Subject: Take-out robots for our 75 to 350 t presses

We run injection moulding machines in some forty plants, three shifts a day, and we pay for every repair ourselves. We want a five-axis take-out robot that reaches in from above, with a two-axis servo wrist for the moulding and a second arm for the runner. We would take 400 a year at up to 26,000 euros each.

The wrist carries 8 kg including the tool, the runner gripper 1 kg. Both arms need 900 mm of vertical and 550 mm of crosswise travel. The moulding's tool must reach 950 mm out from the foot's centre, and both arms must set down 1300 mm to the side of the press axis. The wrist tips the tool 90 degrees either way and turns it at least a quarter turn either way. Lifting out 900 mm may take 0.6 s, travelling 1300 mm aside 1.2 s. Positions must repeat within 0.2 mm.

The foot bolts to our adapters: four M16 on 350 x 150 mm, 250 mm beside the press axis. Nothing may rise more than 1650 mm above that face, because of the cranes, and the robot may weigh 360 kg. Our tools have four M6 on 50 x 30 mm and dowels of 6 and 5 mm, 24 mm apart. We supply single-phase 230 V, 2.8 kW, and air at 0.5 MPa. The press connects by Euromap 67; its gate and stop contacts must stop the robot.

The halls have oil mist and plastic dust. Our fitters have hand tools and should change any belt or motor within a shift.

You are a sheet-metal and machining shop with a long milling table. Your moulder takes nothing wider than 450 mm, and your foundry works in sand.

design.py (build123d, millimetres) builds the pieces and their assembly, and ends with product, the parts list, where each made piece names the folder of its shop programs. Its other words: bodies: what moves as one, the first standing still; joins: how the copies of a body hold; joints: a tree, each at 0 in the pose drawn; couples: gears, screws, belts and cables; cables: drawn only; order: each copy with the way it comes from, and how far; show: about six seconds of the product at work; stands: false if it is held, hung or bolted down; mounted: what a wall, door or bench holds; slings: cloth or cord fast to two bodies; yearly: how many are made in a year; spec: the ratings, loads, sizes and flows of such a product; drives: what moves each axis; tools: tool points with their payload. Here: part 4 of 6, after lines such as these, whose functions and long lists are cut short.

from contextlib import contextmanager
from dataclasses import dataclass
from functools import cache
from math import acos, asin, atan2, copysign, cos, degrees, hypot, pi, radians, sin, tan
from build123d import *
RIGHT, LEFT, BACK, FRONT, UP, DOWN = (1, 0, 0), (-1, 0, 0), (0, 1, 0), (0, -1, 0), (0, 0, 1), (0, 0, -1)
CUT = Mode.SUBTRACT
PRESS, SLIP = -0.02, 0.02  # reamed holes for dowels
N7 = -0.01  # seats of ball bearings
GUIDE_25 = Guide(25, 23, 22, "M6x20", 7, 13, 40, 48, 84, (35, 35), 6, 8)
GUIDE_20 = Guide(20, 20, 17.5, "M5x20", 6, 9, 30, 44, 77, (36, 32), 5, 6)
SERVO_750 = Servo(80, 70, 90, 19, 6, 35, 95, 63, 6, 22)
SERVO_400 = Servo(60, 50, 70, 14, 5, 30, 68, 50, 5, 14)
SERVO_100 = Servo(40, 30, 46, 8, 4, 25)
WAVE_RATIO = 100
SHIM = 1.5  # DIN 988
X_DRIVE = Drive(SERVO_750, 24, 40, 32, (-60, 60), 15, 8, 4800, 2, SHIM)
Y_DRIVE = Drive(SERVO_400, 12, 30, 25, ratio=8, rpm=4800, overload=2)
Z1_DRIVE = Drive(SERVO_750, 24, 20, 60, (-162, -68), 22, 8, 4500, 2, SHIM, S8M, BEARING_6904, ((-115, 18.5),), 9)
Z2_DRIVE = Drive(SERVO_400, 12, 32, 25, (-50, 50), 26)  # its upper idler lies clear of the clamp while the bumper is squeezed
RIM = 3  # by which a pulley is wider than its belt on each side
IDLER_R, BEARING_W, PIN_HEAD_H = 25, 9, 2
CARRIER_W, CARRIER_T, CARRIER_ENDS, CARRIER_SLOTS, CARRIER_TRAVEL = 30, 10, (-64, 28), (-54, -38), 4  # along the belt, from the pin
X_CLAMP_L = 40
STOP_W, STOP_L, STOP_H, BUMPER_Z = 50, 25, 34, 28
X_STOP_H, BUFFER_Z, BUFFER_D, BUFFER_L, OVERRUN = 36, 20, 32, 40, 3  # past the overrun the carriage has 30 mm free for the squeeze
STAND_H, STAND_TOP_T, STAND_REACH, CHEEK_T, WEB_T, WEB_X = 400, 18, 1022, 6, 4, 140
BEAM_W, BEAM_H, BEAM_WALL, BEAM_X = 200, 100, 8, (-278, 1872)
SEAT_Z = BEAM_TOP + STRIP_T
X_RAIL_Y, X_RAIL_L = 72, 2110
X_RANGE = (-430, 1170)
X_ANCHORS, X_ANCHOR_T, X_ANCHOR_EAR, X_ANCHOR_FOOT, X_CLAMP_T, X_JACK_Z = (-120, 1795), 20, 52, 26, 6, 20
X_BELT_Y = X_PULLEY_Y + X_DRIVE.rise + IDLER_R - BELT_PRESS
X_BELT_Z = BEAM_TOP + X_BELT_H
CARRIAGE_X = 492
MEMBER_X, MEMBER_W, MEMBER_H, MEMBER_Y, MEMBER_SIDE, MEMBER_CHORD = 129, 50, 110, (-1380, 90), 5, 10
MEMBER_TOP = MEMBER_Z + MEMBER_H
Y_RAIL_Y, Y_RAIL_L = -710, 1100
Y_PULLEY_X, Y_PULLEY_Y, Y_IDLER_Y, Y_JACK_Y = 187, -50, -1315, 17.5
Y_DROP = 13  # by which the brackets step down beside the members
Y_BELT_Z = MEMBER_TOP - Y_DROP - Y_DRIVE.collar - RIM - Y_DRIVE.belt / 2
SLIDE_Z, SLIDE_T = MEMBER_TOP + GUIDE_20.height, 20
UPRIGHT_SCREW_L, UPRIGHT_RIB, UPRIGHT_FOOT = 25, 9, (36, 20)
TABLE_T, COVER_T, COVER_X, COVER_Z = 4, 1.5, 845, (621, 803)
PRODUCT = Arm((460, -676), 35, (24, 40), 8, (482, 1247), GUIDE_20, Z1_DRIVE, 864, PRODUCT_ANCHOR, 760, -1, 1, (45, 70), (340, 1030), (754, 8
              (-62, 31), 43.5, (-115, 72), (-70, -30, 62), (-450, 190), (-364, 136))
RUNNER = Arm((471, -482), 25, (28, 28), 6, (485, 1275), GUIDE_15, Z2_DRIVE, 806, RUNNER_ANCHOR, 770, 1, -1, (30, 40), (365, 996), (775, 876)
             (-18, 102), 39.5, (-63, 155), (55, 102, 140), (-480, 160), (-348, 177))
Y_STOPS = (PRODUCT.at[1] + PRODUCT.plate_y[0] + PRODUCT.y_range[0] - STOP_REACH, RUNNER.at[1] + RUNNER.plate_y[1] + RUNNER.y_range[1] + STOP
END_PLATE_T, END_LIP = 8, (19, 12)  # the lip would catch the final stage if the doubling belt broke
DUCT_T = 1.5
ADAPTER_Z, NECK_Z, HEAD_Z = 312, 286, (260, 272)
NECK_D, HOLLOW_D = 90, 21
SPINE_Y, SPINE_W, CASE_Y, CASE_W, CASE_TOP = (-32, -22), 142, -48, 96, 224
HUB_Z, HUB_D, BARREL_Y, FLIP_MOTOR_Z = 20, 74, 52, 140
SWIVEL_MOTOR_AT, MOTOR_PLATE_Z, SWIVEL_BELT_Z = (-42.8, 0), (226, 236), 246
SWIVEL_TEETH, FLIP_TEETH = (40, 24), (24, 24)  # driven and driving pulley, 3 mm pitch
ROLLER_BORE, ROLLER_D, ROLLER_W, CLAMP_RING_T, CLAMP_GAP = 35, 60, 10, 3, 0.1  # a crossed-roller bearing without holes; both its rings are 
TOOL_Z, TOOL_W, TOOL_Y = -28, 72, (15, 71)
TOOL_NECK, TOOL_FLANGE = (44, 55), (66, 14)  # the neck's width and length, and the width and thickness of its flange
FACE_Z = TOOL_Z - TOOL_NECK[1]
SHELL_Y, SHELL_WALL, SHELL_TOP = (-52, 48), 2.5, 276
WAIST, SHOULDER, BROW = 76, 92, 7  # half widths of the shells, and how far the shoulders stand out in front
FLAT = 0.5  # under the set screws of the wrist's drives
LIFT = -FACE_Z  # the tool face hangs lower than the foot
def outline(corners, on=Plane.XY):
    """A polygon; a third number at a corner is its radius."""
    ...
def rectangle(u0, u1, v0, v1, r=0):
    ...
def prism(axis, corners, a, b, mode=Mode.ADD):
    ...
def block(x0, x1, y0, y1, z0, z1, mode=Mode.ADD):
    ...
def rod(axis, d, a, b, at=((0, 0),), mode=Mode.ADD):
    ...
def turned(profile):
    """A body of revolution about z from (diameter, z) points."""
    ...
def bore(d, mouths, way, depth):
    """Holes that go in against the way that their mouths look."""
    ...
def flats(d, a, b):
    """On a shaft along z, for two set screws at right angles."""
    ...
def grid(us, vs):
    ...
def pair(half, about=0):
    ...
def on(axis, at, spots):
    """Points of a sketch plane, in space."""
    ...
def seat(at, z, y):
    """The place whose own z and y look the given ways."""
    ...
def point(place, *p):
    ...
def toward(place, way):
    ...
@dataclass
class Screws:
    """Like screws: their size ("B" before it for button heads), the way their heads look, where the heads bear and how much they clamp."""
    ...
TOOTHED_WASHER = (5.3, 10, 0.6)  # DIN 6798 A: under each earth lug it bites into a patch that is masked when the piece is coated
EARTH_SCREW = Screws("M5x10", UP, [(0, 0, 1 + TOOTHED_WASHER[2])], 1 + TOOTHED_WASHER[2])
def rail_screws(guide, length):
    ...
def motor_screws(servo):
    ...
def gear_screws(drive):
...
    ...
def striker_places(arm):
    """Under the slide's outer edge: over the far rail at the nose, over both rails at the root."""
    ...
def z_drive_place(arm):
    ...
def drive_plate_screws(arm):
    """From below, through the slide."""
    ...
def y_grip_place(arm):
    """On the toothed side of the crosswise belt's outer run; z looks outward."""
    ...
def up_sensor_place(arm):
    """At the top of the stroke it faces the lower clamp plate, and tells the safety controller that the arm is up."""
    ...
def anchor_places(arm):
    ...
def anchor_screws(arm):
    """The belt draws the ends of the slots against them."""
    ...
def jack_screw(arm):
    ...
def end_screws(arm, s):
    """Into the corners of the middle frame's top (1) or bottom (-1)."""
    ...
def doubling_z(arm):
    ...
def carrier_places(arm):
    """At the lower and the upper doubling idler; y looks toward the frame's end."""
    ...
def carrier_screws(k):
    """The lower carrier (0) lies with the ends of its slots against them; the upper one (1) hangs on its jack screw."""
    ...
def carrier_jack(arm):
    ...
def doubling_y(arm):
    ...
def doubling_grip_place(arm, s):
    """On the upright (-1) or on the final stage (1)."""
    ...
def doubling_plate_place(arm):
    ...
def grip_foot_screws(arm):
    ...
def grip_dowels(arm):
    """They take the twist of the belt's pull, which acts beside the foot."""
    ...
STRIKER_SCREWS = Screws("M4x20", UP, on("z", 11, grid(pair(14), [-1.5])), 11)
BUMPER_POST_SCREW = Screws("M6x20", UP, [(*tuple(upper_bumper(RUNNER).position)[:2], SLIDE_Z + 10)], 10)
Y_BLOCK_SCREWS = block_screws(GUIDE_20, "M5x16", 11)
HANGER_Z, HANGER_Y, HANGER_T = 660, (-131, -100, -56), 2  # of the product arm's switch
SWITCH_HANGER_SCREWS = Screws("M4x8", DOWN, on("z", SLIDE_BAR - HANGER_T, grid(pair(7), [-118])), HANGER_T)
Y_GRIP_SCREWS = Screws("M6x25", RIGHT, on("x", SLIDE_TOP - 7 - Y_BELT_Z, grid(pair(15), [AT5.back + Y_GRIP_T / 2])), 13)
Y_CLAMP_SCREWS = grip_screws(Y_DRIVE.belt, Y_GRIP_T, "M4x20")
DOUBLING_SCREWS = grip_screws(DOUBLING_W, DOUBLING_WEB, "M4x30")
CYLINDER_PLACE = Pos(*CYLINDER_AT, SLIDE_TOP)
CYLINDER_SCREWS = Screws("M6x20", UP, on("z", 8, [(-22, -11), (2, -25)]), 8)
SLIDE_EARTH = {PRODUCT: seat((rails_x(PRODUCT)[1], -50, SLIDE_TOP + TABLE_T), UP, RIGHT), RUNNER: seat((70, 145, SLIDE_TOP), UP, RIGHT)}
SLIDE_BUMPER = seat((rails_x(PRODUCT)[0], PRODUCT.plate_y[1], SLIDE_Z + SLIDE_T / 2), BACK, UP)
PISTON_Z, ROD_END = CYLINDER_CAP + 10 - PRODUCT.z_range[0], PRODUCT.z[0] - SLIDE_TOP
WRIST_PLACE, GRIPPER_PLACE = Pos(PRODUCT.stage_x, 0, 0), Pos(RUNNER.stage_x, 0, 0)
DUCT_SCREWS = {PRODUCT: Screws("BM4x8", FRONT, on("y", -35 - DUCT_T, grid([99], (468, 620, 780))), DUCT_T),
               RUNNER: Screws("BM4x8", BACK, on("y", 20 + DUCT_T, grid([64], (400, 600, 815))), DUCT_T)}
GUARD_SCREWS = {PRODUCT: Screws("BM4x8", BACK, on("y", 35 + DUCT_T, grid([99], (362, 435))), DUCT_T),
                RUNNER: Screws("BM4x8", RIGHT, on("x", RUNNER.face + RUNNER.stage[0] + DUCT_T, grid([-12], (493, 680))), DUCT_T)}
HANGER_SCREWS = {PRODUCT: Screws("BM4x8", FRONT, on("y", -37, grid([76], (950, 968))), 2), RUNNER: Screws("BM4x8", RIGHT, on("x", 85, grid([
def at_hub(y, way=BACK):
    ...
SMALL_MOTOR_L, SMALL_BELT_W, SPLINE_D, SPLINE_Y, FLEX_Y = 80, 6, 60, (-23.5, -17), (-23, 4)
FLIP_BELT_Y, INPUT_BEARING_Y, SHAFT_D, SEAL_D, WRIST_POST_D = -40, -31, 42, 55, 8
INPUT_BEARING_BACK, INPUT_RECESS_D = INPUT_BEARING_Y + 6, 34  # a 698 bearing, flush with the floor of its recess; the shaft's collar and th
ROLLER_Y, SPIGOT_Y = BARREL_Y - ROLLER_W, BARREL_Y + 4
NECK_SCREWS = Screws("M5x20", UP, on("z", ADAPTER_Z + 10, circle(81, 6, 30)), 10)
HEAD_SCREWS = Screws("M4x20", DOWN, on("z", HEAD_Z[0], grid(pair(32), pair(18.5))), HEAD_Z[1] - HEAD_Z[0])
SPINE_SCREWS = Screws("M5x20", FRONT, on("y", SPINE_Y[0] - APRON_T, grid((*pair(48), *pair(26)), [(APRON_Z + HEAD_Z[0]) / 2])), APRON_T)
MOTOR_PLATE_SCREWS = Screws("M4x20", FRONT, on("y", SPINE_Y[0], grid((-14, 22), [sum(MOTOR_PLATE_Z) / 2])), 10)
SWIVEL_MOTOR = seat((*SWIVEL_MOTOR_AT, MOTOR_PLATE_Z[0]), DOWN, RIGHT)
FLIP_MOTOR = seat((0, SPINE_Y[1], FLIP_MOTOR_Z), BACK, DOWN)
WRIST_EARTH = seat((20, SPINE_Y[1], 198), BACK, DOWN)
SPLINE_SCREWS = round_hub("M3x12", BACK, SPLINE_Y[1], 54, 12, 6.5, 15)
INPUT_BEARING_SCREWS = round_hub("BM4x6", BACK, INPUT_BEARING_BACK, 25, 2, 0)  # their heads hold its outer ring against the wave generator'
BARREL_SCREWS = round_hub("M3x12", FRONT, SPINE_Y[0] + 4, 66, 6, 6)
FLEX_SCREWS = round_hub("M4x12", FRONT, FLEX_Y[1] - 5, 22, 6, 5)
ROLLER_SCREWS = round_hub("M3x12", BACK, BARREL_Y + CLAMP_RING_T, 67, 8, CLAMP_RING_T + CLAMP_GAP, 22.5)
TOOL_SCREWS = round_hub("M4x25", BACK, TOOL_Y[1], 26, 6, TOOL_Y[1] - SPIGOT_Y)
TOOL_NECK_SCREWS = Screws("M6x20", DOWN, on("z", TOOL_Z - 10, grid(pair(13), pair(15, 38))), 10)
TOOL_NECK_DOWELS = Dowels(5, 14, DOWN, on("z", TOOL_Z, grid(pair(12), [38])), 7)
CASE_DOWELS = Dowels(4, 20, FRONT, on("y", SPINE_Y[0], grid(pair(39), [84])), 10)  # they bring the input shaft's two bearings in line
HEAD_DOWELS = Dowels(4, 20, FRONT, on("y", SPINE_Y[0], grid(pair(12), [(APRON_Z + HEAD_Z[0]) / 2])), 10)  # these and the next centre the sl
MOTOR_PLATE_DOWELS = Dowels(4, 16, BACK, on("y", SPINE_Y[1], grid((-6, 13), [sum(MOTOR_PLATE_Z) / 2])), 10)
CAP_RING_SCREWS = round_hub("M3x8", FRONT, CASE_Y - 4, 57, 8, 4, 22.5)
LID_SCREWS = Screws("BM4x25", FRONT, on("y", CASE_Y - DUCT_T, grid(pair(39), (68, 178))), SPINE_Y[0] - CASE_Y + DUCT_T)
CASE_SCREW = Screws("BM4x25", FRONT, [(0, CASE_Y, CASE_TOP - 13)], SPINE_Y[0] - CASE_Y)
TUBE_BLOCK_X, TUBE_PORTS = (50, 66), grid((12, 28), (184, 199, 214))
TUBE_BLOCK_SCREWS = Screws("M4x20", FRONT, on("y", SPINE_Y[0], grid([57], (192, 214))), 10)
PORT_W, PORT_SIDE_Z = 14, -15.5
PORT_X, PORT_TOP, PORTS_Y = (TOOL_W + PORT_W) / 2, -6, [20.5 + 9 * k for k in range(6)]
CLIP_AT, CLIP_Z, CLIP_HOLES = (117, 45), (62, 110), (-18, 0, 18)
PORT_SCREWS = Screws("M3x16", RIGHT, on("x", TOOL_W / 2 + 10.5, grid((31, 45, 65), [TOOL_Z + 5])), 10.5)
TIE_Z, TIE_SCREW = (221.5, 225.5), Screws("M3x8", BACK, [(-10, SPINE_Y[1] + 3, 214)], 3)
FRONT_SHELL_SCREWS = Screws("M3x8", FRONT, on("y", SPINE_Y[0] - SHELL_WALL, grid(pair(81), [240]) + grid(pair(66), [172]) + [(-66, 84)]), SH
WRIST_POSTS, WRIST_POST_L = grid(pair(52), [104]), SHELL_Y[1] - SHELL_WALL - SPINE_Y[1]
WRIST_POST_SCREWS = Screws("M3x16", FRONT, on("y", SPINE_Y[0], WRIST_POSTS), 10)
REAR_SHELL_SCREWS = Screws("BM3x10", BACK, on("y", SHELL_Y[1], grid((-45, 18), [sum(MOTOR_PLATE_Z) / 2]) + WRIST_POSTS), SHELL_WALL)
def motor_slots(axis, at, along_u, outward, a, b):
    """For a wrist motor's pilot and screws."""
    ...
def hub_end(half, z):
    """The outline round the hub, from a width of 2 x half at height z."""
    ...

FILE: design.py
@cache
def make_wrist_spine():
    """The plate that carries both motors and the flip gear."""
    with BuildPart() as spine:
        ear = [(SHOULDER - 6, HEAD_Z[0], 3), (SHOULDER - 6, 233, 5), (SPINE_W / 2, 200, 20)]
        prism("y", [*ear, *hub_end(SPINE_W / 2, 78), *((-x, z, r) for x, z, r in ear[::-1])], *SPINE_Y)
        motor_slots("y", (0, FLIP_MOTOR_Z), False, 1, *SPINE_Y)
        rod("y", 15, *SPINE_Y, [(0, HUB_Z)], CUT)
        bore(19 + N7, [(0, SPINE_Y[1], HUB_Z)], BACK, SPINE_Y[1] - INPUT_BEARING_Y)
        bore(INPUT_RECESS_D, [(0, SPINE_Y[1], HUB_Z)], BACK, SPINE_Y[1] - INPUT_BEARING_BACK)
        INPUT_BEARING_SCREWS.tapped(INPUT_BEARING_BACK - SPINE_Y[0])
        bore(SPLINE_D + 0.02, [(0, SPINE_Y[1], HUB_Z)], BACK, SPINE_Y[1] - SPLINE_Y[0])
        BARREL_SCREWS.holes(sunk=4)
        for screws in (MOTOR_PLATE_SCREWS, TUBE_BLOCK_SCREWS, WRIST_POST_SCREWS):
            screws.holes()
        for dowels in (CASE_DOWELS, HEAD_DOWELS, MOTOR_PLATE_DOWELS):
            dowels.pressed(10)
        for screws in (SPINE_SCREWS, SPLINE_SCREWS, LID_SCREWS, CASE_SCREW, FRONT_SHELL_SCREWS, TIE_SCREW, EARTH_SCREW.placed(WRIST_EARTH)):
            screws.tapped(10)
    return spine.part


@cache
def make_swivel_motor_plate():
    with BuildPart() as plate:
        block(-67, 30, SPINE_Y[1], SHELL_Y[1] - SHELL_WALL, *MOTOR_PLATE_Z)
        motor_slots("z", SWIVEL_MOTOR_AT, True, -1, *MOTOR_PLATE_Z)
        rod("z", HOLLOW_D - 0.5, *MOTOR_PLATE_Z, mode=CUT)
        MOTOR_PLATE_DOWELS.slipped()
        MOTOR_PLATE_SCREWS.tapped()
        Screws(REAR_SHELL_SCREWS.size, BACK, REAR_SHELL_SCREWS.seats[:2], SHELL_WALL).tapped()
    return plate.part


@cache
def make_cable_sleeve():
    """It keeps the cables and tubes off the hollow shaft, which turns fast; its collar lies between that shaft and the motor plate."""
    low, collar, d = *MOTOR_PLATE_Z, HOLLOW_D - 0.6
    with BuildPart() as sleeve:
        turned([(d - 1, low), (d, low), (d, collar), (25, collar), (25, collar + 1.7), (d, collar + 1.7), (d, ADAPTER_Z + 2), (d - 1, ADAPTER_Z + 2)])
    return sleeve.part


def small_tip(teeth):
    return round(teeth * 3 / (2 * pi) - 0.4, 1)


@cache
def make_cable_tie():
    """It grips cables and tubes under the hollow shaft, so that their plugs and fittings take no twist."""
    foot = TIE_SCREW.seats[0][1]
    with BuildPart() as tie:
        rod("z", HOLLOW_D + 2, *TIE_Z)
        block(-2.5, 2.5, SPINE_Y[1], 0, *TIE_Z)
        block(-15, 2.5, SPINE_Y[1], foot, 209, TIE_Z[1])
        rod("z", HOLLOW_D - 0.5, *TIE_Z, mode=CUT)
        TIE_SCREW.holes()
    return tie.part


SMALL_PULLEYS = {"Small pulley": (FLIP_TEETH[0], SERVO_100.shaft, 11, INPUT_BEARING_Y - FLIP_BELT_Y, (3, 6, 0)),  # teeth, bore, the hub's diameter and end, the set screws' size, length and height
                 "Hollow shaft pulley": (SWIVEL_TEETH[0], 30, 40, 12, (4, 5, 8.5))}
SET_SCREW_WAYS = (BACK, RIGHT)


def pulley_spots(name, radius):
    return [(radius * x, radius * y, SMALL_PULLEYS[name][4][2]) for x, y, _ in SET_SCREW_WAYS]

@cache
def make_small_pulley(name):
    """3 mm pitch, with a hub, and two set screws at right angles."""
    teeth, shaft, hub_d, hub_end_z, (d, _, z) = SMALL_PULLEYS[name]
    with BuildPart() as pulley:
        flanged(small_tip(teeth), teeth, 1.1, SMALL_BELT_W, 2, 2)
        rod("z", hub_d, SMALL_BELT_W / 2 + 1, hub_end_z)
        rod("z", shaft + 0.02, -5, hub_end_z, mode=CUT)
        for mouth, way in zip(pulley_spots(name, 25), SET_SCREW_WAYS):
            bore(d, [mouth], way, 25)
    return pulley.part


@cache
def make_small_belt(teeth, centres):
    """Round a pulley at the origin and one on +y; only its back is drawn"""
    with BuildPart() as belt:
        for grow, mode in ((1.3, Mode.ADD), (0, CUT)):
            large, small = (small_tip(n) + grow for n in teeth)
            lean = degrees(pi / 2 - acos((large - small) / centres))
            with BuildSketch():
                with BuildLine():
                    first = CenterArc((0, 0), large, 180 - lean, 180 + 2 * lean)
                    second = CenterArc((0, centres), small, lean, 180 - 2 * lean)
                    Line(first @ 1, second @ 0)
                    Line(second @ 1, first @ 0)
                make_face()
            extrude(amount=SMALL_BELT_W / 2, both=True, mode=mode)
    return belt.part


INPUT_FLATS = [pair(3.5, FLIP_BELT_Y - CASE_Y + 3), (SPINE_Y[1] - CASE_Y + 12, SPINE_Y[1] - CASE_Y + 19)]


def make_flip_input_blank():
    collar, seat_z = (y - CASE_Y + 3 for y in (INPUT_BEARING_BACK, SPINE_Y[1]))
    with BuildPart() as blank:
        turned([(0, 0), (7.2, 0), (8.005, 0.4), (8.005, collar), (10.5, collar), (10.5, seat_z), (8, seat_z), (8, seat_z + 14.6), (7.2, seat_z + 15), (0, seat_z + 15)])
    return blank.part


def make_flip_input_shaft():
    """From the bearing in the hub cap to the wave generator, with flats for the set screws of pulley and generator."""
    blank = make_flip_input_blank()
    with BuildPart() as shaft:
        add(blank)
        for ends in INPUT_FLATS:
            flats(8, *ends)
    return shaft.part


@cache
def make_circular_spline():
    with BuildPart() as spline:
        turned([(43.8, 0), (SPLINE_D, 0), (SPLINE_D, SPLINE_SCREWS.grip), (43.8, SPLINE_SCREWS.grip)])
        SPLINE_SCREWS.placed(at_hub(SPLINE_Y[0]).inverse()).holes()
    return spline.part


GENERATOR_SCREWS = [seat((8 * x, 8 * y, 12.5), (x, y, 0), UP) for x, y, _ in SET_SCREW_WAYS]  # the mouths of their holes


@cache
def make_wave_generator():
    """Its hub takes two set screws."""
    with BuildPart() as generator:
        turned([(8.02, 0), (41.8, 0), (41.8, 10), (16, 10), (16, 15), (8.02, 15)])
        for place in GENERATOR_SCREWS:
            bore(3, [point(place, 0, 0, 0)], toward(place, UP), 6)
    return generator.part


@cache
def make_flexspline():
    length = FLEX_Y[1] - FLEX_Y[0]
    with BuildPart() as cup:
        turned([(42, 0), (43.6, 0), (43.6, length), (10, length), (10, length - 5), (30, length - 5), (30, length - 1), (42, length - 1)])
        FLEX_SCREWS.placed(at_hub(FLEX_Y[0]).inverse()).holes()
    return cup.part


@cache
def make_flip_barrel():
    """It is centred by the circular spline, and holds the lip seal and the crossed-roller bearing."""
    end, floor, d, own = BARREL_Y - CLAMP_GAP - SPINE_Y[1], ROLLER_Y - SPINE_Y[1], ROLLER_D + 0.02, at_hub(SPINE_Y[1]).inverse()
    with BuildPart() as barrel:
        turned([(SPLINE_D + 0.8, 0), (HUB_D - 1, 0), (HUB_D, 0.5), (HUB_D, end - 0.4), (HUB_D - 0.8, end), (d + 0.8, end), (d, end - 0.4), (d, floor), (SEAL_D + 0.8, floor),
                (SEAL_D, floor - 0.4), (SEAL_D, 12), (SPLINE_D + 0.03, 12), (SPLINE_D + 0.03, 0.4)])
        BARREL_SCREWS.placed(own).tapped()
        ROLLER_SCREWS.placed(own).tapped()
    return barrel.part


@cache
def make_clamp_ring():
    """It clamps the crossed-roller bearing's outer ring in the barrel."""
    with BuildPart() as ring:
        turned([(SEAL_D, 0), (HUB_D, 0), (HUB_D, CLAMP_RING_T), (SEAL_D, CLAMP_RING_T)])
        ROLLER_SCREWS.placed(at_hub(BARREL_Y).inverse()).holes()
    return ring.part


@cache
def make_lip_seal():
    """As sold: 0.2 over its seat, and its lip 0.8 under the shaft."""
    with BuildPart() as seal:
        turned([(SHAFT_D + 2, 0), (SEAL_D + 0.2, 0), (SEAL_D + 0.2, 7), (SHAFT_D + 2, 7), (SHAFT_D + 2, 5), (SHAFT_D - 0.8, 2)])
    return seal.part


@cache
def make_flip_output_shaft():
    """A spigot at each end centres the flexspline, the bearing and the tool bracket."""
    length, end, d, own = ROLLER_Y - FLEX_Y[1], SPIGOT_Y - FLEX_Y[1], ROLLER_BORE - 0.01, at_hub(FLEX_Y[1]).inverse()
    with BuildPart() as shaft:
        turned([(0, -3), (9.2, -3), (9.98, -2.6), (9.98, 0), (SHAFT_D - 2, 0), (SHAFT_D, 3), (SHAFT_D, length - 0.5), (SHAFT_D - 1, length), (d, length),
                (d, end - 0.5), (d - 1, end), (0, end)])
        FLEX_SCREWS.placed(own).tapped()
        TOOL_SCREWS.placed(own).tapped()
    return shaft.part


@cache
def make_tool_bracket():
    """It carries the port block at its side and the tool's neck underneath."""
    half, inner = TOOL_W / 2, TOOL_Y[1] - 10
    with BuildPart() as bracket:
        prism("y", [(-half, TOOL_Z), (half, TOOL_Z), (half, 0, 20), (16, HUB_Z + 23, 18), (-16, HUB_Z + 23, 18), (-half, 0, 20)], inner, TOOL_Y[1])
        block(-half, half, TOOL_Y[0], inner, TOOL_Z, TOOL_Z + 10)
        rod("y", SHAFT_D - 1, BARREL_Y, inner, [(0, HUB_Z)])
        bore(ROLLER_BORE + 0.02, [(0, BARREL_Y, HUB_Z)], FRONT, SPIGOT_Y + CLAMP_GAP - BARREL_Y)
        TOOL_SCREWS.holes()
        TOOL_NECK_SCREWS.tapped(10)
        TOOL_NECK_DOWELS.pressed()
        PORT_SCREWS.tapped()
    return bracket.part


@cache
def make_tool_neck():
    """Its underside is the tool face: four M6 on 50 x 30, and dowel holes of 6 and 5 mm, so that a tool fits one way only.
    It brings the tool's plate clear of the shells when it is flipped upright."""
    half, edge, top = TOOL_NECK[0] / 2, TOOL_FLANGE[0] / 2, FACE_Z + TOOL_FLANGE[1]
    with BuildPart() as neck:
        prism("y", [(-edge, FACE_Z), (edge, FACE_Z), (edge, top), (half, top, 3), (half, TOOL_Z), (-half, TOOL_Z), (-half, top, 3), (-edge, top)], *TOOL_Y)
        TOOL_NECK_SCREWS.holes(sunk=TOOL_NECK[1] - TOOL_NECK_SCREWS.grip)
        TOOL_NECK_DOWELS.slipped()
        for d, depth in ((6, 10), (5, 12)):
            bore(d, on("z", FACE_Z, grid(pair(25), pair(15, 38))), DOWN, depth)
        for d, x in zip((6, 5), pair(12)):
            bore(d + SLIP, [(x, 38, FACE_Z)], DOWN, 10)
    return neck.part


@cache
def make_port_block():
    """Six air ways from the fittings on top to M5 ports at the side, for the tool's own tubes."""
    with BuildPart() as ports:
        block(*pair(PORT_W / 2, PORT_X), *TOOL_Y, TOOL_Z, PORT_TOP)
        for mouths, way, core in ((on("z", PORT_TOP, grid([PORT_X], PORTS_Y)), UP, PORT_TOP - PORT_SIDE_Z), (on("x", PORT_X + PORT_W / 2, grid(PORTS_Y, [PORT_SIDE_Z])), RIGHT, 10)):
            bore(5, mouths, way, 4.5)
            bore(4.2, mouths, way, core)
        PORT_SCREWS.holes(sunk=PORT_W - PORT_SCREWS.grip)
    return ports.part


@cache
def make_tube_block():
    with BuildPart() as ports:
        block(*TUBE_BLOCK_X, SPINE_Y[1], 38, 174, 224)
        bore(5, on("x", TUBE_BLOCK_X[1], TUBE_PORTS), RIGHT, 16)
        TUBE_BLOCK_SCREWS.tapped()
    return ports.part


@cache
def make_air_fitting():
    """Push-in fitting, M5 to a 4 mm tube."""
    with BuildPart() as fitting:
        turned([(2.5, -4), (5, -4), (5, 0), (8, 0), (8, 10), (6.5, 10), (6.5, 12), (8, 12), (8, 13), (4.1, 13), (4.1, 2), (2.5, 2)])
    return fitting.part


@cache
def make_belt_case():
    half = CASE_W / 2
    with BuildPart() as case:
        prism("y", [(-half, CASE_TOP, half - 6), (half, CASE_TOP, half - 6), *hub_end(half, 58)], CASE_Y, SPINE_Y[0])
        rod("y", 40, CASE_Y, SPINE_Y[0], [(0, HUB_Z)], CUT)
        prism("y", rectangle(-28, 28, 60, 186, 12), CASE_Y, SPINE_Y[0], CUT)
        block(-15, 15, CASE_Y + 4, SPINE_Y[0], HUB_Z, 70, CUT)
        LID_SCREWS.holes()
        CASE_SCREW.holes()
        CASE_DOWELS.slipped(SPINE_Y[0] - CASE_Y)
        CAP_RING_SCREWS.tapped()
    return case.part


@cache
def make_belt_lid():
    with BuildPart() as lid:
        prism("y", rectangle(*pair(CASE_W / 2 - 1), HUB_Z + HUB_D / 2 - 1, 196, 3), CASE_Y - DUCT_T, CASE_Y)
        LID_SCREWS.holes()
    return lid.part


@cache
def make_hub_cap():
    """The input shaft's front bearing floats in it."""
    with BuildPart() as cap:
        turned([(0, 4.5), (13, 4.5), (13, 3), (16.01, 3), (16.01, -1.6), (16.8, -2), (39.2, -2), (39.98, -1.6), (39.98, 0), (70, 0), (70, 6), (68, 7), (0, 7)])
        CAP_RING_SCREWS.placed(at_hub(CASE_Y, FRONT).inverse()).holes(sunk=3)
    return cap.part


@cache
def make_wrist_post():
    return spacer(WRIST_POST_D, WRIST_POST_L, "M3x8")


def wrist_skin(y, bottom, inset):
    """One shell as a solid, from the seam on y = 0 to its face: shoulders above, a waist below."""
    shoulder = [(SHOULDER - inset, SHELL_TOP - inset, 15 - inset), (SHOULDER - inset, 236 + inset / 8, 40 - inset)]
    way = 1 if y > 0 else -1
    seam = Plane.XZ if way < 0 else Plane((0, 0, 0), x_dir=LEFT, z_dir=BACK)
    half = [*shoulder, (WAIST - inset, 183 + inset / 8, 40 + inset), (WAIST - inset, bottom + inset, 22 - inset)]
    with BuildPart() as skin:
        extrude(outline(half + [(-x, z, r) for x, z, r in half[::-1]], seam), abs(y) + BROW * (way < 0) - inset, taper=1)
        if way < 0:
            lower = [(y - BROW + inset, 196 + inset / 3, 8 - inset), (y + inset, 184 + inset / 3, 8 + inset), (y + inset, bottom - 5), (y - 20, bottom - 5), (y - 20, SHELL_TOP + 5)]
            prism("x", [(y - BROW + inset, SHELL_TOP + 5), *lower], -2 * SHOULDER, 2 * SHOULDER, CUT)
        faces = [f for f in skin.faces() if f.normal_at().Y * way > 0.5]
        fillet([e for f in faces for e in f.edges() if sum(e in g.edges() for g in faces) == 1], 7 - inset)
        if way > 0:
            with BuildSketch(Plane((0, y - 6, FLIP_MOTOR_Z), x_dir=LEFT, z_dir=BACK)):
                RectangleRounded(90 - 2 * inset, 70 - 2 * inset, 12 - inset)
            extrude(amount=34 - inset, taper=6)  # room for the flip motor
            fillet(skin.faces().sort_by(Axis.Y)[-1].edges(), 5 - inset)
    return skin.part


FRONT_OPENING = [(-CASE_W / 2 - 1, -30), (-CASE_W / 2 - 1, CASE_TOP + 1, CASE_W / 2 - 5), (CASE_W / 2 + 1, CASE_TOP + 1, CASE_W / 2 - 5), (CASE_W / 2 + 1, 76), (66, 76), (70, 44), (100, 44), (100, -30)]
# The lower opening leaves room for the tool's fittings and tubes when the port block is flipped up
REAR_OPENINGS = [[(-100, 0), (-100, 44), (-70, 44), (-70, 96, 10), (70, 96, 10), (70, 44), (100, 44), (100, 0)], rectangle(62, 105, 166, 243, 4)]
FRONT_BOTTOM, REAR_BOTTOM = HUB_Z - HUB_D / 2, 10


def scallops(wall):
    """The channels down the front shell's sides in which its screws lie, with their wall."""
    with BuildPart() as wells:
        for x, y, z in FRONT_SHELL_SCREWS.seats:
            with BuildSketch(Plane.XZ.offset(-y - wall)):
                with Locations((x * (1 + 15 / abs(x)), z)):
                    SlotCenterToCenter(30, 6.4 + 1.6 * wall)
            extrude(amount=35, taper=-1)
    return wells.part


@cache
def make_wrist_front_shell():
    with BuildPart() as shell:
        add(wrist_skin(SHELL_Y[0], FRONT_BOTTOM, 0))
        add(wrist_skin(SHELL_Y[0], FRONT_BOTTOM, SHELL_WALL) - scallops(SHELL_WALL), mode=CUT)
        add(scallops(0), mode=CUT)
        extrude(outline(FRONT_OPENING, Plane.XZ.offset(-1)), BROW + 2 - SHELL_Y[0], taper=0.6, mode=CUT)
        rod("z", 92, HEAD_Z[1] - 1, SHELL_TOP + 1, mode=CUT)
        FRONT_SHELL_SCREWS.holes()
    return shell.part


@cache
def make_wrist_rear_shell():
    with BuildPart() as shell:
        add(wrist_skin(SHELL_Y[1], REAR_BOTTOM, 0))
        add(wrist_skin(SHELL_Y[1], REAR_BOTTOM, SHELL_WALL), mode=CUT)
        for opening in REAR_OPENINGS:
            extrude(outline([(-x, *rest) for x, *rest in opening], Plane((0, -1, 0), x_dir=LEFT, z_dir=BACK)), SHELL_Y[1] + 2, taper=0.6, mode=CUT)
        rod("z", 92, HEAD_Z[1] - 1, SHELL_TOP + 1, mode=CUT)
        REAR_SHELL_SCREWS.holes()
    return shell.part


@cache
def make_tube_clip():
    """A comb that keeps six tubes in two rows."""
    with BuildPart() as clip:
        prism("z", rectangle(-12, 12, -27, 27, 3), -6, 6)
        rod("z", 4, -6, 6, grid(pair(6), CLIP_HOLES), CUT)
        rod("z", 9, -6, 6, grid(pair(14), pair(9)), CUT)
    return clip.part


# ---------------------------------------------------------------- where each copy goes, on which body, and in what order
places, bodies, order = {}, {"frame": []}, []
joins, joints, couples, drives, slings = [], [], [], [], []
open_lists = [order]
BASE = Pos(0, 0, LIFT)
CARRIAGE = BASE * Pos(CARRIAGE_X, 0, 0)
WRIST = BASE * Pos(*PRODUCT.at, 0) * WRIST_PLACE


def copy(piece, place, body):
    places.setdefault(piece, []).append(place)
    name = f"{piece}-{len(places[piece])}"
    bodies.setdefault(body, []).append(name)
    return name


def step(names, way, travel):
    open_lists[-1].append({"put": names, "from": [round(v, 4) for v in way], "travel": travel})
    return names


def put(piece, place, body, way=UP, travel=60):
    return step([copy(piece, place, body)], way, travel)[0]


def lay(piece, place, body):
    """A belt is threaded round its pulleys, a chain laid along its way."""
    open_lists[-1].append({"put": [name := copy(piece, place, body)], "in_place": "threaded"})
    return name


def fasten(screws, place, body, travel=0):
    screws = screws.placed(place)
    piece = f"Button screw {screws.size[1:]}" if screws.size[0] == "B" else f"Cap screw {screws.size}"
    return step([copy(piece, Plane(p, z_dir=screws.way).location, body) for p in screws.seats], screws.way, travel + screws.length + 2)


def fit_dowels(dowels, place, body, into):
    dowels = dowels.placed(place)
    way = Vector(dowels.way)
    names = [copy(f"Dowel {dowels.d}x{dowels.length}", Plane(Vector(p) - way * dowels.inside, z_dir=way).location, body) for p in dowels.seats]
    joins.extend([name, into, "press"] for name in step(names, way, dowels.length + 10))


@contextmanager
def group(name, way, travel):
    """What is put inside it is built on the bench, and goes in as one."""
    open_lists.append([])
    yield
    steps = open_lists.pop()
    open_lists[-1].extend([{"group": name, "steps": steps}, {"put": [f"@{name}"], "from": list(way), "travel": travel}])


def hinge(name, parent, place, **more):
    joints.append({"name": name, "type": "hinge", "on": parent, "moves": name, "at": point(place, 0, 0, 0), "axis": toward(place, UP), **more})


def slide(name, parent, body, at, axis, travel, **more):
    joints.append({"name": name, "type": "slide", "on": parent, "moves": body, "at": at, "axis": axis, "range": list(travel), **more})


def fit_pin(piece, place, body, plate):
    """An idler's pin; the place lies on the plate's face."""
    joins.append([put(piece, place, body, toward(place, DOWN), PINS[piece][0] + 55), plate, "press"])


def fit_idler(name, piece, pin_piece, place, body):
    """An idler with its bearings and their spacer, slid onto its pin."""
    belt, _, collar, bearing = PINS[pin_piece]
    out, width, (rings, shim) = toward(place, UP), belt + 2 * RIM, PIN_PARTS[bearing]
    put(shim if collar == SHIM else "Pin collar", place, body, out, width + 30)
    with group(name, out, width + 20):
        wheel = put(piece, place * Pos(0, 0, collar + width / 2), name, out)
        for z, s in ((0, -1), (width - BEARING_W, 1)):
            at = place * Pos(0, 0, collar + z)
            outer, _ = step([copy(f"{rings} outer ring", at, name), copy(f"{rings} inner ring", at, body)], toward(place, (0, 0, s)), 12)
            joins.append([outer, wheel, "press"])
            if s < 0:
                put(SPACERS[belt], at * Pos(0, 0, BEARING_W), body, out, width)
    put("E clip", place * Pos(0, 0, collar + width), body, toward(place, LEFT), 20)
    hinge(name, body, place)
    return wheel


def fit_motor(size, servo, length, place, body, rotor_body):
    case, _, rotor = step([copy(f"Motor case {size}", place, body), copy(f"Encoder {size}", place * Pos(0, 0, length), body), copy(f"Motor rotor {size}", place, rotor_body)],
                          toward(place, UP), servo.shaft_l + 5)
    screws = motor_screws(servo)
    fasten(screws, place, body)
    if servo is SERVO_100:
        step([copy("Motor nut", place * seat(p, DOWN, BACK), body) for p in screws.below(screws.grip + 10)], toward(place, DOWN), 8)
    hinge(rotor_body, body, place)
    return case, rotor


MOTORS = {"750 W": (SERVO_750, 110, 2.39, 2300), "750 W braked": (SERVO_750, 122, 2.39, 3000), "400 W": (SERVO_400, 78, 1.27, 1200),
          "400 W braked": (SERVO_400, 115, 1.27, 1700), "100 W braked": (SERVO_100, SMALL_MOTOR_L, 0.32, 650)}  # flange, length, N m, grams
PULLEYS = {X_DRIVE: "Traverse pulley", Y_DRIVE: "Crosswise pulley", Z1_DRIVE: "Product pulley", Z2_DRIVE: "Runner pulley"}


def reducer_size(drive):
    return f"size {drive.servo.square} ratio {drive.ratio}"


def fit_drive(axis, drive, size, place, body, plate, plugs):
    """Reducer, pulley, idlers and motor on their plate. It gives the pulley, and the idlers and deflectors of an open belt."""
    servo, out, frame = drive.servo, toward(place, DOWN), reducer_size(drive)
    spots = [place * seat((*at, -drive.plate), DOWN, LEFT) for at in drive.pins]
    for spot in spots:
        fit_pin(IDLERS[drive][1], spot, body, plate)
    _, output, sun = step([copy(f"Reducer case {frame}", place, body), copy(f"Reducer output {frame}", place, f"{axis} pulley"),
                           copy(f"Reducer input {frame}", place, f"{axis} rotor")], toward(place, UP), servo.gear_shaft_l + 5)
    fasten(gear_screws(drive), place, body)
    middle = place * Pos(0, 0, -drive.reach)
    pulley = put(PULLEYS[drive], middle, f"{axis} pulley", out, 50)
    if drive is Z1_DRIVE:
        fasten(PULLEY_SCREW, place, f"{axis} pulley")
    put("Set screw M5x8", middle * seat((0, key_top(servo) + 8, 0), BACK, UP), f"{axis} pulley", toward(place, BACK), 25)
    hinge(f"{axis} pulley", body, place)
    idlers = [fit_idler(f"{axis} idler {k + 1}", IDLERS[drive][0] if k < 2 else "Deflector", IDLERS[drive][1], spot, body) for k, spot in enumerate(spots)]
    case, rotor = fit_motor(size, servo, MOTORS[size][1], place * Pos(0, 0, servo.gear_l) * Rot(0, 0, plugs), body, f"{axis} rotor")
    fasten(hub_screw(servo), place, f"{axis} rotor", servo.square / 2)
    joins.append([sun, rotor, "clamp"])
    couples.append({"follows": f"{axis} rotor", "drive": f"{axis} pulley", "ratio": drive.ratio, "between": [sun, output], "unit": True})
    force, speed = MOTORS[size][2] * drive.ratio * 0.95 * 1000 / drive.radius, drive.rpm / 60 / drive.ratio * drive.teeth * drive.toothing.pitch
    drives.append({"joint": axis, "by": [case, rotor], "rated": round(force), "peak": round(drive.overload * force), "speed": speed, "brake": "braked" in size})
    return pulley, idlers, middle


def couple_open_belt(axis, drive, pulley, idlers, belt, bight, sign):
    # The belt's teeth carry the force from the pulley to the anchors, and its tension presses it on the idlers, which only roll along.
    for k, wheel in enumerate(idlers[:2]):
        couples.append({"follows": f"{axis} idler {k + 1}", "drive": axis, "ratio": sign * degrees(1 / IDLER_R), "between": [wheel, belt], "friction": True})
    couples.append({"follows": f"{axis} pulley", "drive": f"{axis} idler 1", "ratio": IDLER_R / drive.radius, "between": [pulley, idlers[0]], "belt": bight, "crossed": True})
    for wheel in idlers[2:]:
        couples.append({"follows": f"{axis} idler 3", "drive": f"{axis} pulley", "ratio": -1, "between": [wheel, pulley], "belt": bight})


def fit_traverse_stop(place, body):
    put("Traverse stop", place, body, toward(place, UP), 40)
    fasten(X_STOP_SCREWS, place, body)


def fit_rail(piece, guide, length, place, body):
    put(piece, place, body, toward(place, UP), 40)
    fasten(rail_screws(guide, length), place, body)


def fit_apparatus(piece, size, place, body, screw="M4x10"):
    put(piece, place, body, toward(place, UP), 30)
    fasten(apparatus_screws(size, screw), place, body)


def put_sheet(piece, place, body, thickness, nuts):
    """A sheet, and the nuts that are pressed into it from behind for these screws."""
    sheet = put(piece, place, body)
    for screws in (s.placed(place) for s in nuts):
        back = tuple(-Vector(screws.way))
        names = step([copy(f"Clinch nut M{screws.d}", Plane(p, z_dir=back).location, body) for p in screws.below(screws.grip + thickness)], back, 8)
        joins.extend([name, sheet, "press"] for name in names)
    return sheet


def fit_grommet(piece, place, body):
    put(piece, place, body, toward(place, UP), 12)


def fit_lug(place, body):
    put("Toothed washer", place, body, toward(place, UP), 12)
    put("Earth lug", place * Pos(0, 0, TOOTHED_WASHER[2]), body, toward(place, UP), 12)


def fit_earth(place, body):
    fit_lug(place, body)
    fasten(EARTH_SCREW, place, body)


def fit_earth_stud(place):
    """In the controller box: a screw from behind the sheet, and the lug under a lock nut."""
    fasten(EARTH_STUD, place, "frame")
    fit_lug(place, "frame")
    put("Earth nut", place * Pos(0, 0, EARTH_SCREW.grip), "frame", toward(place, UP), 12)


def fit_board(piece, size, place, body, plate, thickness):
    """On four standoffs pressed in from behind the plate; the place lies on the plate's face."""
    studs = [copy("Standoff M3x10", place * Pos(x, y, -thickness), body) for x, y, _ in board_screws(size).seats]
    joins.extend([name, plate, "press"] for name in step(studs, toward(place, DOWN), 15))
    put(piece, place * Pos(0, 0, 10 - thickness), body, toward(place, UP), 20)
    fasten(board_screws(size), place * Pos(0, 0, 10 - thickness), body)


def fit_sensor(place, body):
    put("Proximity switch", place, body, toward(place, UP), 15)
    fasten(SENSOR_SCREW, place, body)


def build_beam():
    foot = put("Stand foot", BASE, "frame")
    webs = [put("Stand web", BASE, "frame"), put("Stand back", BASE, "frame")]
    cheeks = [put("Front cheek", BASE * Pos(0, CHEEK_T - BEAM_W, 0), "frame", FRONT), put("Rear cheek", BASE, "frame", BACK)]
    top = put("Stand top", BASE, "frame")  # foot and top are drawn as they are after welding and facing
    joins.extend([a, b, "weld"] for a, b in grid(webs + cheeks, (foot, top)) + grid(webs, cheeks))  # MAG fillets
    joins.extend([name, top, "press"] for name in step([copy("Dowel 10x24", BASE * Pos(x, y, z - 17), "frame") for x, y, z in BEAM_DOWELS], UP, 30))
    with group("beam", UP, 60):
        beam = put("Beam", BASE, "frame")
        joins.extend([put("Rail strip", BASE * turn, "frame"), beam, "weld"] for turn in CAP_TURNS)  # MAG fillets; the strips are drawn as they are after milling
    fasten(BEAM_BOLTS, BASE, "frame", BEAM_H)
    for rail in X_RAILS:
        fit_rail("Traverse rail", GUIDE_25, X_RAIL_L, BASE * rail, "frame")
    for place in X_BLOCK_PLACES[::-1]:
        put("Guide block 25", CARRIAGE * place, "carriage", LEFT, 950)
    for place in X_ANCHOR_PLACES:
        put("Traverse belt anchor", BASE * place, "frame")
        fasten(X_ANCHOR_SCREWS, BASE * place, "frame")
    put("Jack block", BASE * X_JACK, "frame")
    fasten(JACK_BLOCK_SCREWS, BASE * X_JACK, "frame")
    fasten(X_JACK_SCREW, BASE * X_JACK, "frame")


def build_carriage():
    with group("carriage", UP, 120):
        plate = put("Carriage", CARRIAGE, "carriage")
        dowels = [copy("Dowel 8x24", CARRIAGE * member * Pos(x, y, z - 16), "carriage") for member in MEMBERS for x, y, z in ROOT_DOWELS]
        joins.extend([name, plate, "press"] for name in step(dowels, UP, 30))
        for place in DOGS:
            fit_traverse_stop(CARRIAGE * place, "carriage")
        fit_sensor(CARRIAGE * X_SENSOR, "carriage")
        put("Zone plate", CARRIAGE, "carriage", BACK)
        fasten(ZONE_PLATE_SCREWS, CARRIAGE, "carriage")
        fit_sensor(CARRIAGE * ZONE_SENSOR, "carriage")
    for place in X_BLOCK_PLACES:
        fasten(X_BLOCK_SCREWS, CARRIAGE * place, "carriage")
    with group("X drive", UP, 90):
        holder = put("Traverse drive plate", CARRIAGE, "carriage")
        pulley, idlers, middle = fit_drive("X", X_DRIVE, "750 W", CARRIAGE * X_DRIVE_PLACE, "carriage", holder, -90)
    fasten(CASSETTE_SCREWS, CARRIAGE, "carriage")
    belt = lay("Traverse belt", BASE * seat((X_ANCHORS[1] + X_CLAMP_L / 2, X_BELT_Y, X_BELT_Z), UP, FRONT), "frame")
    couple_open_belt("X", X_DRIVE, pulley, idlers, belt, lay("Traverse belt bight", middle, "carriage"), 1)
    for place in X_ANCHOR_PLACES:
        put("Traverse clamp plate", BASE * place, "frame", FRONT, 20)
        fasten(X_CLAMP_SCREWS, BASE * place, "frame")
    put("Switch flag", BASE * FLAG_PLACE, "frame")
    fasten(FLAG_SCREWS, BASE * FLAG_PLACE, "frame")
    for place in X_STOPS:
        fit_traverse_stop(BASE * place, "frame")
        put("Buffer", BASE * place * seat((0, STOP_L / 2, BUFFER_Z), BACK, UP), "frame", toward(place, BACK), 12)
    slide("X", "frame", "carriage", point(CARRIAGE, 0, 0, SEAT_Z), RIGHT, X_RANGE)
    for member in MEMBERS:
        put("Side member", CARRIAGE * member, "carriage")
        fasten(ROOT_SCREWS, CARRIAGE * member, "carriage", MEMBER_H)
        fit_rail("Crosswise rail", GUIDE_20, Y_RAIL_L, CARRIAGE * member * Y_RAIL, "carriage")
    put("Nose tie", CARRIAGE, "carriage", FRONT)
    for member in MEMBERS:
        fasten(TIE_SCREWS, CARRIAGE * member, "carriage")
    for pad in PADS:
        put("Lashing pad", CARRIAGE * pad, "carriage", DOWN)
        fasten(PAD_SCREWS, CARRIAGE * pad, "carriage")
    for arm, body in ((RUNNER, "runner slide"), (PRODUCT, "product slide")):
        for place in y_block_places(arm)[::-1]:
            put("Guide block 20", BASE * Pos(*arm.at, 0) * place, body, FRONT, 1100)

def build_crosswise_drive(arm, axis, name):
    """Motor at the root, idler at the nose, and the slide between them, which grips the belt's outer run."""
    s, body, own = arm.hand, f"{name.lower()} slide", BASE * Pos(*arm.at, 0)
    root, nose_end = CARRIAGE * outboard(s, Y_PULLEY_Y), CARRIAGE * outboard(s, Y_IDLER_Y)
    with group(f"{axis} drive", UP, 80):
        bracket = put("Motor bracket", root, "carriage")
        pulley, _, _ = fit_drive(axis, Y_DRIVE, "400 W", CARRIAGE * Pos(s * Y_PULLEY_X, Y_PULLEY_Y, MEMBER_TOP - Y_DROP + Y_DRIVE.plate), "carriage", bracket, 90)
    fasten(MOTOR_BRACKET_SCREWS, root, "carriage")
    jack = CARRIAGE * Pos(s * MEMBER_X, Y_JACK_Y, MEMBER_TOP)
    put("Stop block", jack, "carriage")
    fasten(STOP_SCREWS, jack, "carriage")
    fasten(Y_JACK_SCREW, CARRIAGE * Pos(s * MEMBER_X, 0, 0), "carriage")
    for end, y, way in (("front", Y_STOPS[0], BACK), ("rear", Y_STOPS[1], FRONT))[s > 0:]:  # the far member alone has a front stop
        with group(f"{axis} {end} stop", UP, 40):
            stop = CARRIAGE * seat((s * MEMBER_X, y, MEMBER_TOP), UP, way)
            put("Stop block", stop, "carriage")
            put("Bumper", stop * seat((0, STOP_L / 2, BUMPER_Z), BACK, UP), "carriage", way, 12)
        fasten(STOP_SCREWS, stop, "carriage")
    with group(f"{axis} return", UP, 60):
        bracket = put("Idler bracket", nose_end, "carriage")
        spot = nose_end * seat((BRACKET_REACH, 0, -Y_DROP), DOWN, BACK)
        fit_pin("Idler pin", spot, "carriage", bracket)
        wheel = fit_idler(f"{axis} idler", "Toothed idler", "Idler pin", spot, "carriage")
    fasten(IDLER_BRACKET_SCREWS, nose_end, "carriage", 6)
    with group(body, UP, 200):
        put(f"{name} slide", own, body)
        for place in striker_places(arm):
            put("Striker", own * place, body, DOWN)
            fasten(STRIKER_SCREWS, own * place, body)
        grip = put("Crosswise belt grip", own * y_grip_place(arm), body, DOWN)
        fasten(Y_GRIP_SCREWS, own * y_grip_place(arm), body)
        if arm is PRODUCT:
            with group("switch hanger", DOWN, 30):
                put_sheet("Switch hanger", own, body, HANGER_T, [SENSOR_SCREW.placed(up_sensor_place(arm))])
            fasten(SWITCH_HANGER_SCREWS, own, body)
            put("Slide bumper", own * SLIDE_BUMPER, body, BACK, 12)
        else:
            put("Bumper post", own, body, DOWN)
            fasten(BUMPER_POST_SCREW, own, body)
            fit_earth(own * SLIDE_EARTH[arm], body)
        fit_sensor(own * up_sensor_place(arm), body)
    for place in y_block_places(arm):
        fasten(Y_BLOCK_SCREWS, own * place, body)
    put(f"{name} upright", own, body)
    fasten(upright_screws(arm), own, body)
    belt = lay("Crosswise belt", CARRIAGE * Pos(s * Y_PULLEY_X, Y_IDLER_Y, Y_BELT_Z) * Rot(0, 90 - 90 * s, 0), "carriage")
    open_lists[-1].append({"put": [copy("Toothed plate", own * y_grip_place(arm), body)], "path": [[-3 * s, 0, 0], [0, 0, -60]]})
    fasten(Y_CLAMP_SCREWS, own * y_grip_place(arm), body)
    for place, half in ((root, 38), (nose_end, 15)):
        with group(f"{axis} guard {half}", (s, 0, 0), 70):
            put_sheet("Pulley guard", place, "carriage", COVER_T, [guard_screws(half)])
        fasten(guard_screws(half), place, "carriage")
    other = RUNNER if arm is PRODUCT else PRODUCT
    slide(axis, "carriage", body, point(own, 0, 0, SLIDE_Z), BACK, arm.y_range, after={"Y2" if arm is PRODUCT else "Y1": other.y_range[arm is PRODUCT]})
    couples.extend([{"follows": f"{axis} pulley", "drive": axis, "ratio": s * degrees(1 / Y_DRIVE.radius), "between": [pulley, grip], "belt": belt},
                    {"follows": f"{axis} idler", "drive": f"{axis} pulley", "ratio": -1, "between": [wheel, pulley], "belt": belt}])


def build_arm(arm, axis, name):
    own, size, rear = BASE * Pos(*arm.at, 0), arm.guide.size, (0, -arm.side, 0)
    carrier, middle, stage = (f"{name.lower()} {part}" for part in ("slide", "frame", "stage"))
    wheels, grips = [], []
    with group(f"{name.lower()} arm", UP, 700):
        frame = put(f"{name} frame", own, middle)
        for s, body, heights in ((-1, carrier, arm.slide_blocks), (1, stage, arm.stage_blocks)):
            fit_rail(f"{name} rail", arm.guide, arm.rail_l, own * z_guide_place(arm, s, sum(arm.z) / 2), middle)
            for z in heights:
                put(f"Guide block {size}", own * z_guide_place(arm, s, z), body, UP, 550)
        for place in anchor_places(arm):
            put(f"{name} belt anchor", own * place, middle, (0, arm.side, 0), 30)
            fasten(anchor_screws(arm), own * place, middle)
        for k, place in enumerate(carrier_places(arm)):
            with group(f"{axis} carrier {k + 1}", rear, 30):
                holder = put("Idler carrier", own * place, middle)
                spot = own * seat(point(place, 0, 0, CARRIER_T), rear, UP)
                fit_pin("Short idler pin", spot, middle, holder)
                wheels.append(fit_idler(f"{axis} doubler {k + 1}", "Narrow toothed idler", "Short idler pin", spot, middle))
            fasten(carrier_screws(k), own * place, middle)
        put(f"{name} end plate", own, middle)
        for screws in (end_screws(arm, 1), jack_screw(arm), carrier_jack(arm)):
            fasten(screws, own, middle)
        put(f"{name} stage", own, stage, RIGHT)
        for z in arm.stage_blocks:
            fasten(stage_block_screws(arm, z), own, stage)
        doubling = lay(f"{name} doubling belt", own * seat((0, doubling_y(arm), doubling_z(arm)[0]), FRONT, UP), middle)

        def fit_grip(s, body):
            place = own * doubling_grip_place(arm, s)
            grips.append(put(f"{name} doubling grip", place, body, UP, 120))
            fit_dowels(grip_dowels(arm), place, body, f"{name} {'stage' if s > 0 else 'upright'}-1")
            fasten(grip_foot_screws(arm), place, body)
            open_lists[-1].append({"put": [copy("Narrow toothed plate", place * doubling_plate_place(arm), body)], "path": [[-3 * s, 0, 0], [0, -arm.side * 38, 0]]})
            fasten(DOUBLING_SCREWS, place * doubling_plate_place(arm), body)

        fit_grip(1, stage)
        put(f"{name} duct", own, stage, RIGHT)
        fasten(DUCT_SCREWS[arm], own, stage)
        put(f"{name} chain hanger", own, stage, RIGHT if arm is RUNNER else UP)
        fasten(HANGER_SCREWS[arm], own, stage)
        if arm is RUNNER:
            put("Runner guard", own, stage, RIGHT)
            fasten(GUARD_SCREWS[arm], own, stage)
    for z in arm.slide_blocks:
        fasten(upright_block_screws(arm), own * z_guide_place(arm, -1, z), carrier, UPRIGHT_FOOT[0])
    for place in lower_bumpers(arm):
        put("Bumper", own * place, carrier, UP, 12)
    if arm is RUNNER:
        put("Runner end plate", own * Pos(0, 0, arm.z[0] - arm.z[1] - END_PLATE_T), middle, DOWN)
        fasten(end_screws(arm, -1), own, middle)
    fit_grip(-1, carrier)
    with group(f"{axis} drive", *((UP, 550) if arm is PRODUCT else (BACK, 100))):
        plate = put(f"{name} drive plate", own, carrier)
        motor = "750 W braked" if arm is PRODUCT else "400 W braked"
        pulley, idlers, centre = fit_drive(axis, arm.drive, motor, own * z_drive_place(arm), carrier, plate, 180 if arm is PRODUCT else 90)
    fasten(drive_plate_screws(arm), own, carrier)
    put("Bumper", own * upper_bumper(arm), carrier, DOWN, 12)
    start = point(anchor_places(arm)[0], 0, arm.anchor.length / 2, arm.drive.toothing.back)
    belt = lay(f"{name} belt", own * seat(start, (-arm.side, 0, 0), (0, arm.side, 0)), middle)
    couple_open_belt(axis, arm.drive, pulley, idlers, belt, lay(f"{name} belt bight", centre, carrier), arm.side * arm.hand)
    for place in anchor_places(arm):
        put("Wide clamp plate" if arm is PRODUCT else "Clamp plate", own * place * Pos(0, 0, arm.drive.toothing.back), middle, (0, arm.side, 0), 20)
        fasten(clamp_screws(arm), own * place, middle)
    slide(axis, carrier, middle, point(own, 0, 0, arm.drive_z), UP, arm.z_range)
    slide(f"{axis} doubled", middle, stage, point(own, arm.stage_x, 0, arm.drive_z), UP, arm.z_range)
    turn = arm.side * degrees(1 / Y_DRIVE.radius)
    # The upright's grip stands still while the wheels ride past it, so the other run carries the final stage on as far again
    couples.extend([{"follows": f"{axis} doubler 2", "drive": axis, "ratio": turn, "between": [wheels[1], grips[1]], "belt": doubling},
                    {"follows": f"{axis} doubler 1", "drive": f"{axis} doubler 2", "ratio": 1, "between": wheels, "belt": doubling},
                    {"follows": f"{axis} doubled", "drive": f"{axis} doubler 1", "ratio": 1 / turn, "between": [grips[0], wheels[0]], "belt": doubling}])


def build_counterbalance():
    own = BASE * Pos(*PRODUCT.at, 0)
    put("Rod arm", own, "product frame", DOWN)
    fasten(end_screws(PRODUCT, -1), own, "product frame")
    step([copy("Cylinder tube", own * CYLINDER_PLACE, "product slide"), copy("Piston rod", own * CYLINDER_PLACE, "product frame")], UP, 300)
    fasten(CYLINDER_SCREWS, own * CYLINDER_PLACE, "product slide")
    put("Rod nut", own * CYLINDER_PLACE * Pos(0, 0, ROD_END - END_PLATE_T) * Rot(180, 0, 0), "product frame", DOWN, 20)


def fit_small_pulley(piece, place, body):
    pulley, (_, shaft, _, _, (d, length, _)) = put(piece, place, body, toward(place, DOWN), 20), SMALL_PULLEYS[piece]
    for spot, way in zip(pulley_spots(piece, shaft / 2 - FLAT + length), SET_SCREW_WAYS):
        put(f"Set screw M{d}x{length}", place * seat(spot, way, UP), body, toward(place, way), 8)
    return pulley


def build_wrist():
    with group("wrist", DOWN, 80):
        spine = put("Wrist spine", WRIST, "wrist")
        for dowels in (CASE_DOWELS, MOTOR_PLATE_DOWELS):
            fit_dowels(dowels, WRIST, "wrist", spine)
        fit_earth(WRIST * WRIST_EARTH, "wrist")
        at = WRIST * at_hub(INPUT_BEARING_Y)
        outer, inner = step([copy("Input bearing outer ring", at, "wrist"), copy("Input bearing inner ring", at, "flip input")], BACK, 12)
        fasten(INPUT_BEARING_SCREWS, WRIST, "wrist")
        shaft = put("Flip input shaft", WRIST * at_hub(CASE_Y - 3), "flip input", BACK)
        joins.extend([[outer, spine, "press"], [inner, shaft, "press"]])
        input_pulley = fit_small_pulley("Small pulley", WRIST * seat((0, FLIP_BELT_Y, HUB_Z), BACK, UP), "flip input")
        at = WRIST * at_hub(CASE_Y - 3)
        _, inner = step([copy("Cap bearing outer ring", at, "wrist"), copy("Cap bearing inner ring", at, "flip input")], FRONT, 10)
        joins.append([inner, shaft, "press"])
        generator = put("Wave generator", WRIST * at_hub(SPINE_Y[1]), "flip input", BACK)
        for place in (WRIST * at_hub(SPINE_Y[1]) * p for p in GENERATOR_SCREWS):
            put("Set screw M3x4", place * Pos(0, 0, -FLAT), "flip input", toward(place, UP), 20)
        put("Circular spline", WRIST * at_hub(SPLINE_Y[0]), "wrist", BACK)
        fasten(SPLINE_SCREWS, WRIST, "wrist")
        with group("flip output", BACK, 40):
            put("Flip output shaft", WRIST * at_hub(FLEX_Y[1]), "tool")
            flexspline = put("Flexspline", WRIST * at_hub(FLEX_Y[0]), "tool", FRONT)
            fasten(FLEX_SCREWS, WRIST, "tool")
            barrel = put("Flip barrel", WRIST * at_hub(SPINE_Y[1]), "wrist", BACK, 100)
            joins.append([put("Lip seal", WRIST * at_hub(ROLLER_Y - 9), "wrist", BACK), barrel, "press"])
            step([copy("Roller bearing outer ring", WRIST * at_hub(ROLLER_Y), "wrist"), copy("Roller bearing inner ring", WRIST * at_hub(ROLLER_Y), "tool")], BACK, 30)
            put("Clamp ring", WRIST * at_hub(BARREL_Y), "wrist", BACK)
            fasten(ROLLER_SCREWS, WRIST, "wrist")
            put("Tool bracket", WRIST, "tool", BACK, 80)
            fasten(TOOL_SCREWS, WRIST, "tool")
        fasten(BARREL_SCREWS, WRIST, "wrist")
        with group("tool ports", RIGHT, 30):
            put("Port block", WRIST, "tool")
            step([copy("Air fitting", WRIST * Pos(PORT_X, y, PORT_TOP), "tool") for y in PORTS_Y], UP, 10)
        fasten(PORT_SCREWS, WRIST, "tool")
        fit_dowels(TOOL_NECK_DOWELS, WRIST, "tool", "Tool bracket-1")
        put("Tool neck", WRIST, "tool", DOWN)
        fasten(TOOL_NECK_SCREWS, WRIST, "tool", TOOL_NECK[1] - TOOL_NECK_SCREWS.grip)
        flip_motor = fit_motor("100 W braked", SERVO_100, SMALL_MOTOR_L, WRIST * FLIP_MOTOR, "wrist", "flip rotor")
        flip_pulleys = [input_pulley, fit_small_pulley("Small pulley", WRIST * seat((0, FLIP_BELT_Y, FLIP_MOTOR_Z), BACK, DOWN), "flip rotor")]
        flip_belt = lay("Flip belt", WRIST * at_hub(FLIP_BELT_Y), "wrist")  # over the flanges, with the motor slid inward
        put("Belt case", WRIST, "wrist", FRONT)
        fasten(CASE_SCREW, WRIST, "wrist")
        put("Belt lid", WRIST, "wrist", FRONT)
        fasten(LID_SCREWS, WRIST, "wrist")
        put("Hub cap", WRIST * at_hub(CASE_Y, FRONT), "wrist", FRONT, 20)
        fasten(CAP_RING_SCREWS, WRIST, "wrist")
        with group("swivel drive", BACK, 90):
            put("Swivel motor plate", WRIST, "wrist")
            swivel_motor = fit_motor("100 W braked", SERVO_100, SMALL_MOTOR_L, WRIST * SWIVEL_MOTOR, "wrist", "swivel rotor")
            driver = fit_small_pulley("Small pulley", WRIST * seat((*SWIVEL_MOTOR_AT, SWIVEL_BELT_Z), DOWN, RIGHT), "swivel rotor")
        fasten(MOTOR_PLATE_SCREWS, WRIST, "wrist")
        put("Cable sleeve", WRIST, "wrist")
        put("Cable tie", WRIST, "wrist", BACK, 70)
        fasten(TIE_SCREW, WRIST, "wrist")
        swivel_belt = lay("Swivel belt", WRIST * seat((0, 0, SWIVEL_BELT_Z), UP, LEFT), "wrist")  # round the sleeve; it lies slack, with the motor slid inward, until the gear is on
        with group("swivel gear", UP, 100):
            put("Wrist head", WRIST, "wrist")
            _, ring, hollow = step([copy("Swivel case", WRIST, "wrist"), copy("Swivel ring", WRIST, "product stage"),
                                    copy("Swivel input", WRIST * Pos(0, 0, MOTOR_PLATE_Z[1] + 2), "swivel input")], UP, 50)
            fasten(HEAD_SCREWS, WRIST, "wrist")
            driven = fit_small_pulley("Hollow shaft pulley", WRIST * Pos(0, 0, SWIVEL_BELT_Z), "swivel input")
        fit_dowels(HEAD_DOWELS, WRIST, "wrist", spine)
        fasten(SPINE_SCREWS, WRIST, "wrist")
        with group("tube block", RIGHT, 40):
            put("Tube block", WRIST, "wrist")
            for x, way in zip(TUBE_BLOCK_X, (LEFT, RIGHT)):
                step([copy("Air fitting", WRIST * seat(p, way, UP), "wrist") for p in on("x", x, TUBE_PORTS)], way, 10)
        fasten(TUBE_BLOCK_SCREWS, WRIST, "wrist")
        step([copy("Wrist post", WRIST * seat(p, BACK, UP), "wrist") for p in on("y", SPINE_Y[1], WRIST_POSTS)], BACK, 90)
        fasten(WRIST_POST_SCREWS, WRIST, "wrist")
        put("Wrist front shell", WRIST, "wrist", FRONT, 80)
        fasten(FRONT_SHELL_SCREWS, WRIST, "wrist")
        put("Wrist rear shell", WRIST, "wrist", BACK, 90)
        fasten(REAR_SHELL_SCREWS, WRIST, "wrist")
    for x, y, z in NECK_SCREWS.seats:
        name = copy(f"Cap screw {NECK_SCREWS.size}", WRIST * Pos(x, y, z), "product stage")
        open_lists[-1].append({"put": [name], "path": [[0, 0, 24], [round(3 * x), round(3 * y), 0]]})
    hinge("swivel", "product stage", WRIST * Pos(0, 0, NECK_Z), moves="wrist", range=[-160, 160])
    hinge("flip", "wrist", WRIST * at_hub(BARREL_Y), moves="tool", range=[-90, 90])
    hinge("swivel input", "wrist", WRIST * Pos(0, 0, NECK_Z))
    hinge("flip input", "wrist", WRIST * at_hub(SPINE_Y[0]))
    belt_ratio = SWIVEL_TEETH[0] / SWIVEL_TEETH[1]
    couples.extend([{"follows": "swivel input", "drive": "swivel", "ratio": WAVE_RATIO, "between": [hollow, ring], "unit": True},
                    {"follows": "swivel rotor", "drive": "swivel input", "ratio": -belt_ratio, "between": [driver, driven], "belt": swivel_belt},
                    {"follows": "flip input", "drive": "flip", "ratio": -WAVE_RATIO, "between": [generator, flexspline], "unit": True},
                    {"follows": "flip rotor", "drive": "flip input", "ratio": FLIP_TEETH[0] / FLIP_TEETH[1], "between": flip_pulleys[::-1], "belt": flip_belt}])
    drives.extend([{"joint": "swivel", "by": list(swivel_motor), "rated": 25, "peak": 75, "speed": 180, "brake": True},
                   {"joint": "flip", "by": list(flip_motor), "rated": 22, "peak": 54, "speed": 180, "brake": True}])
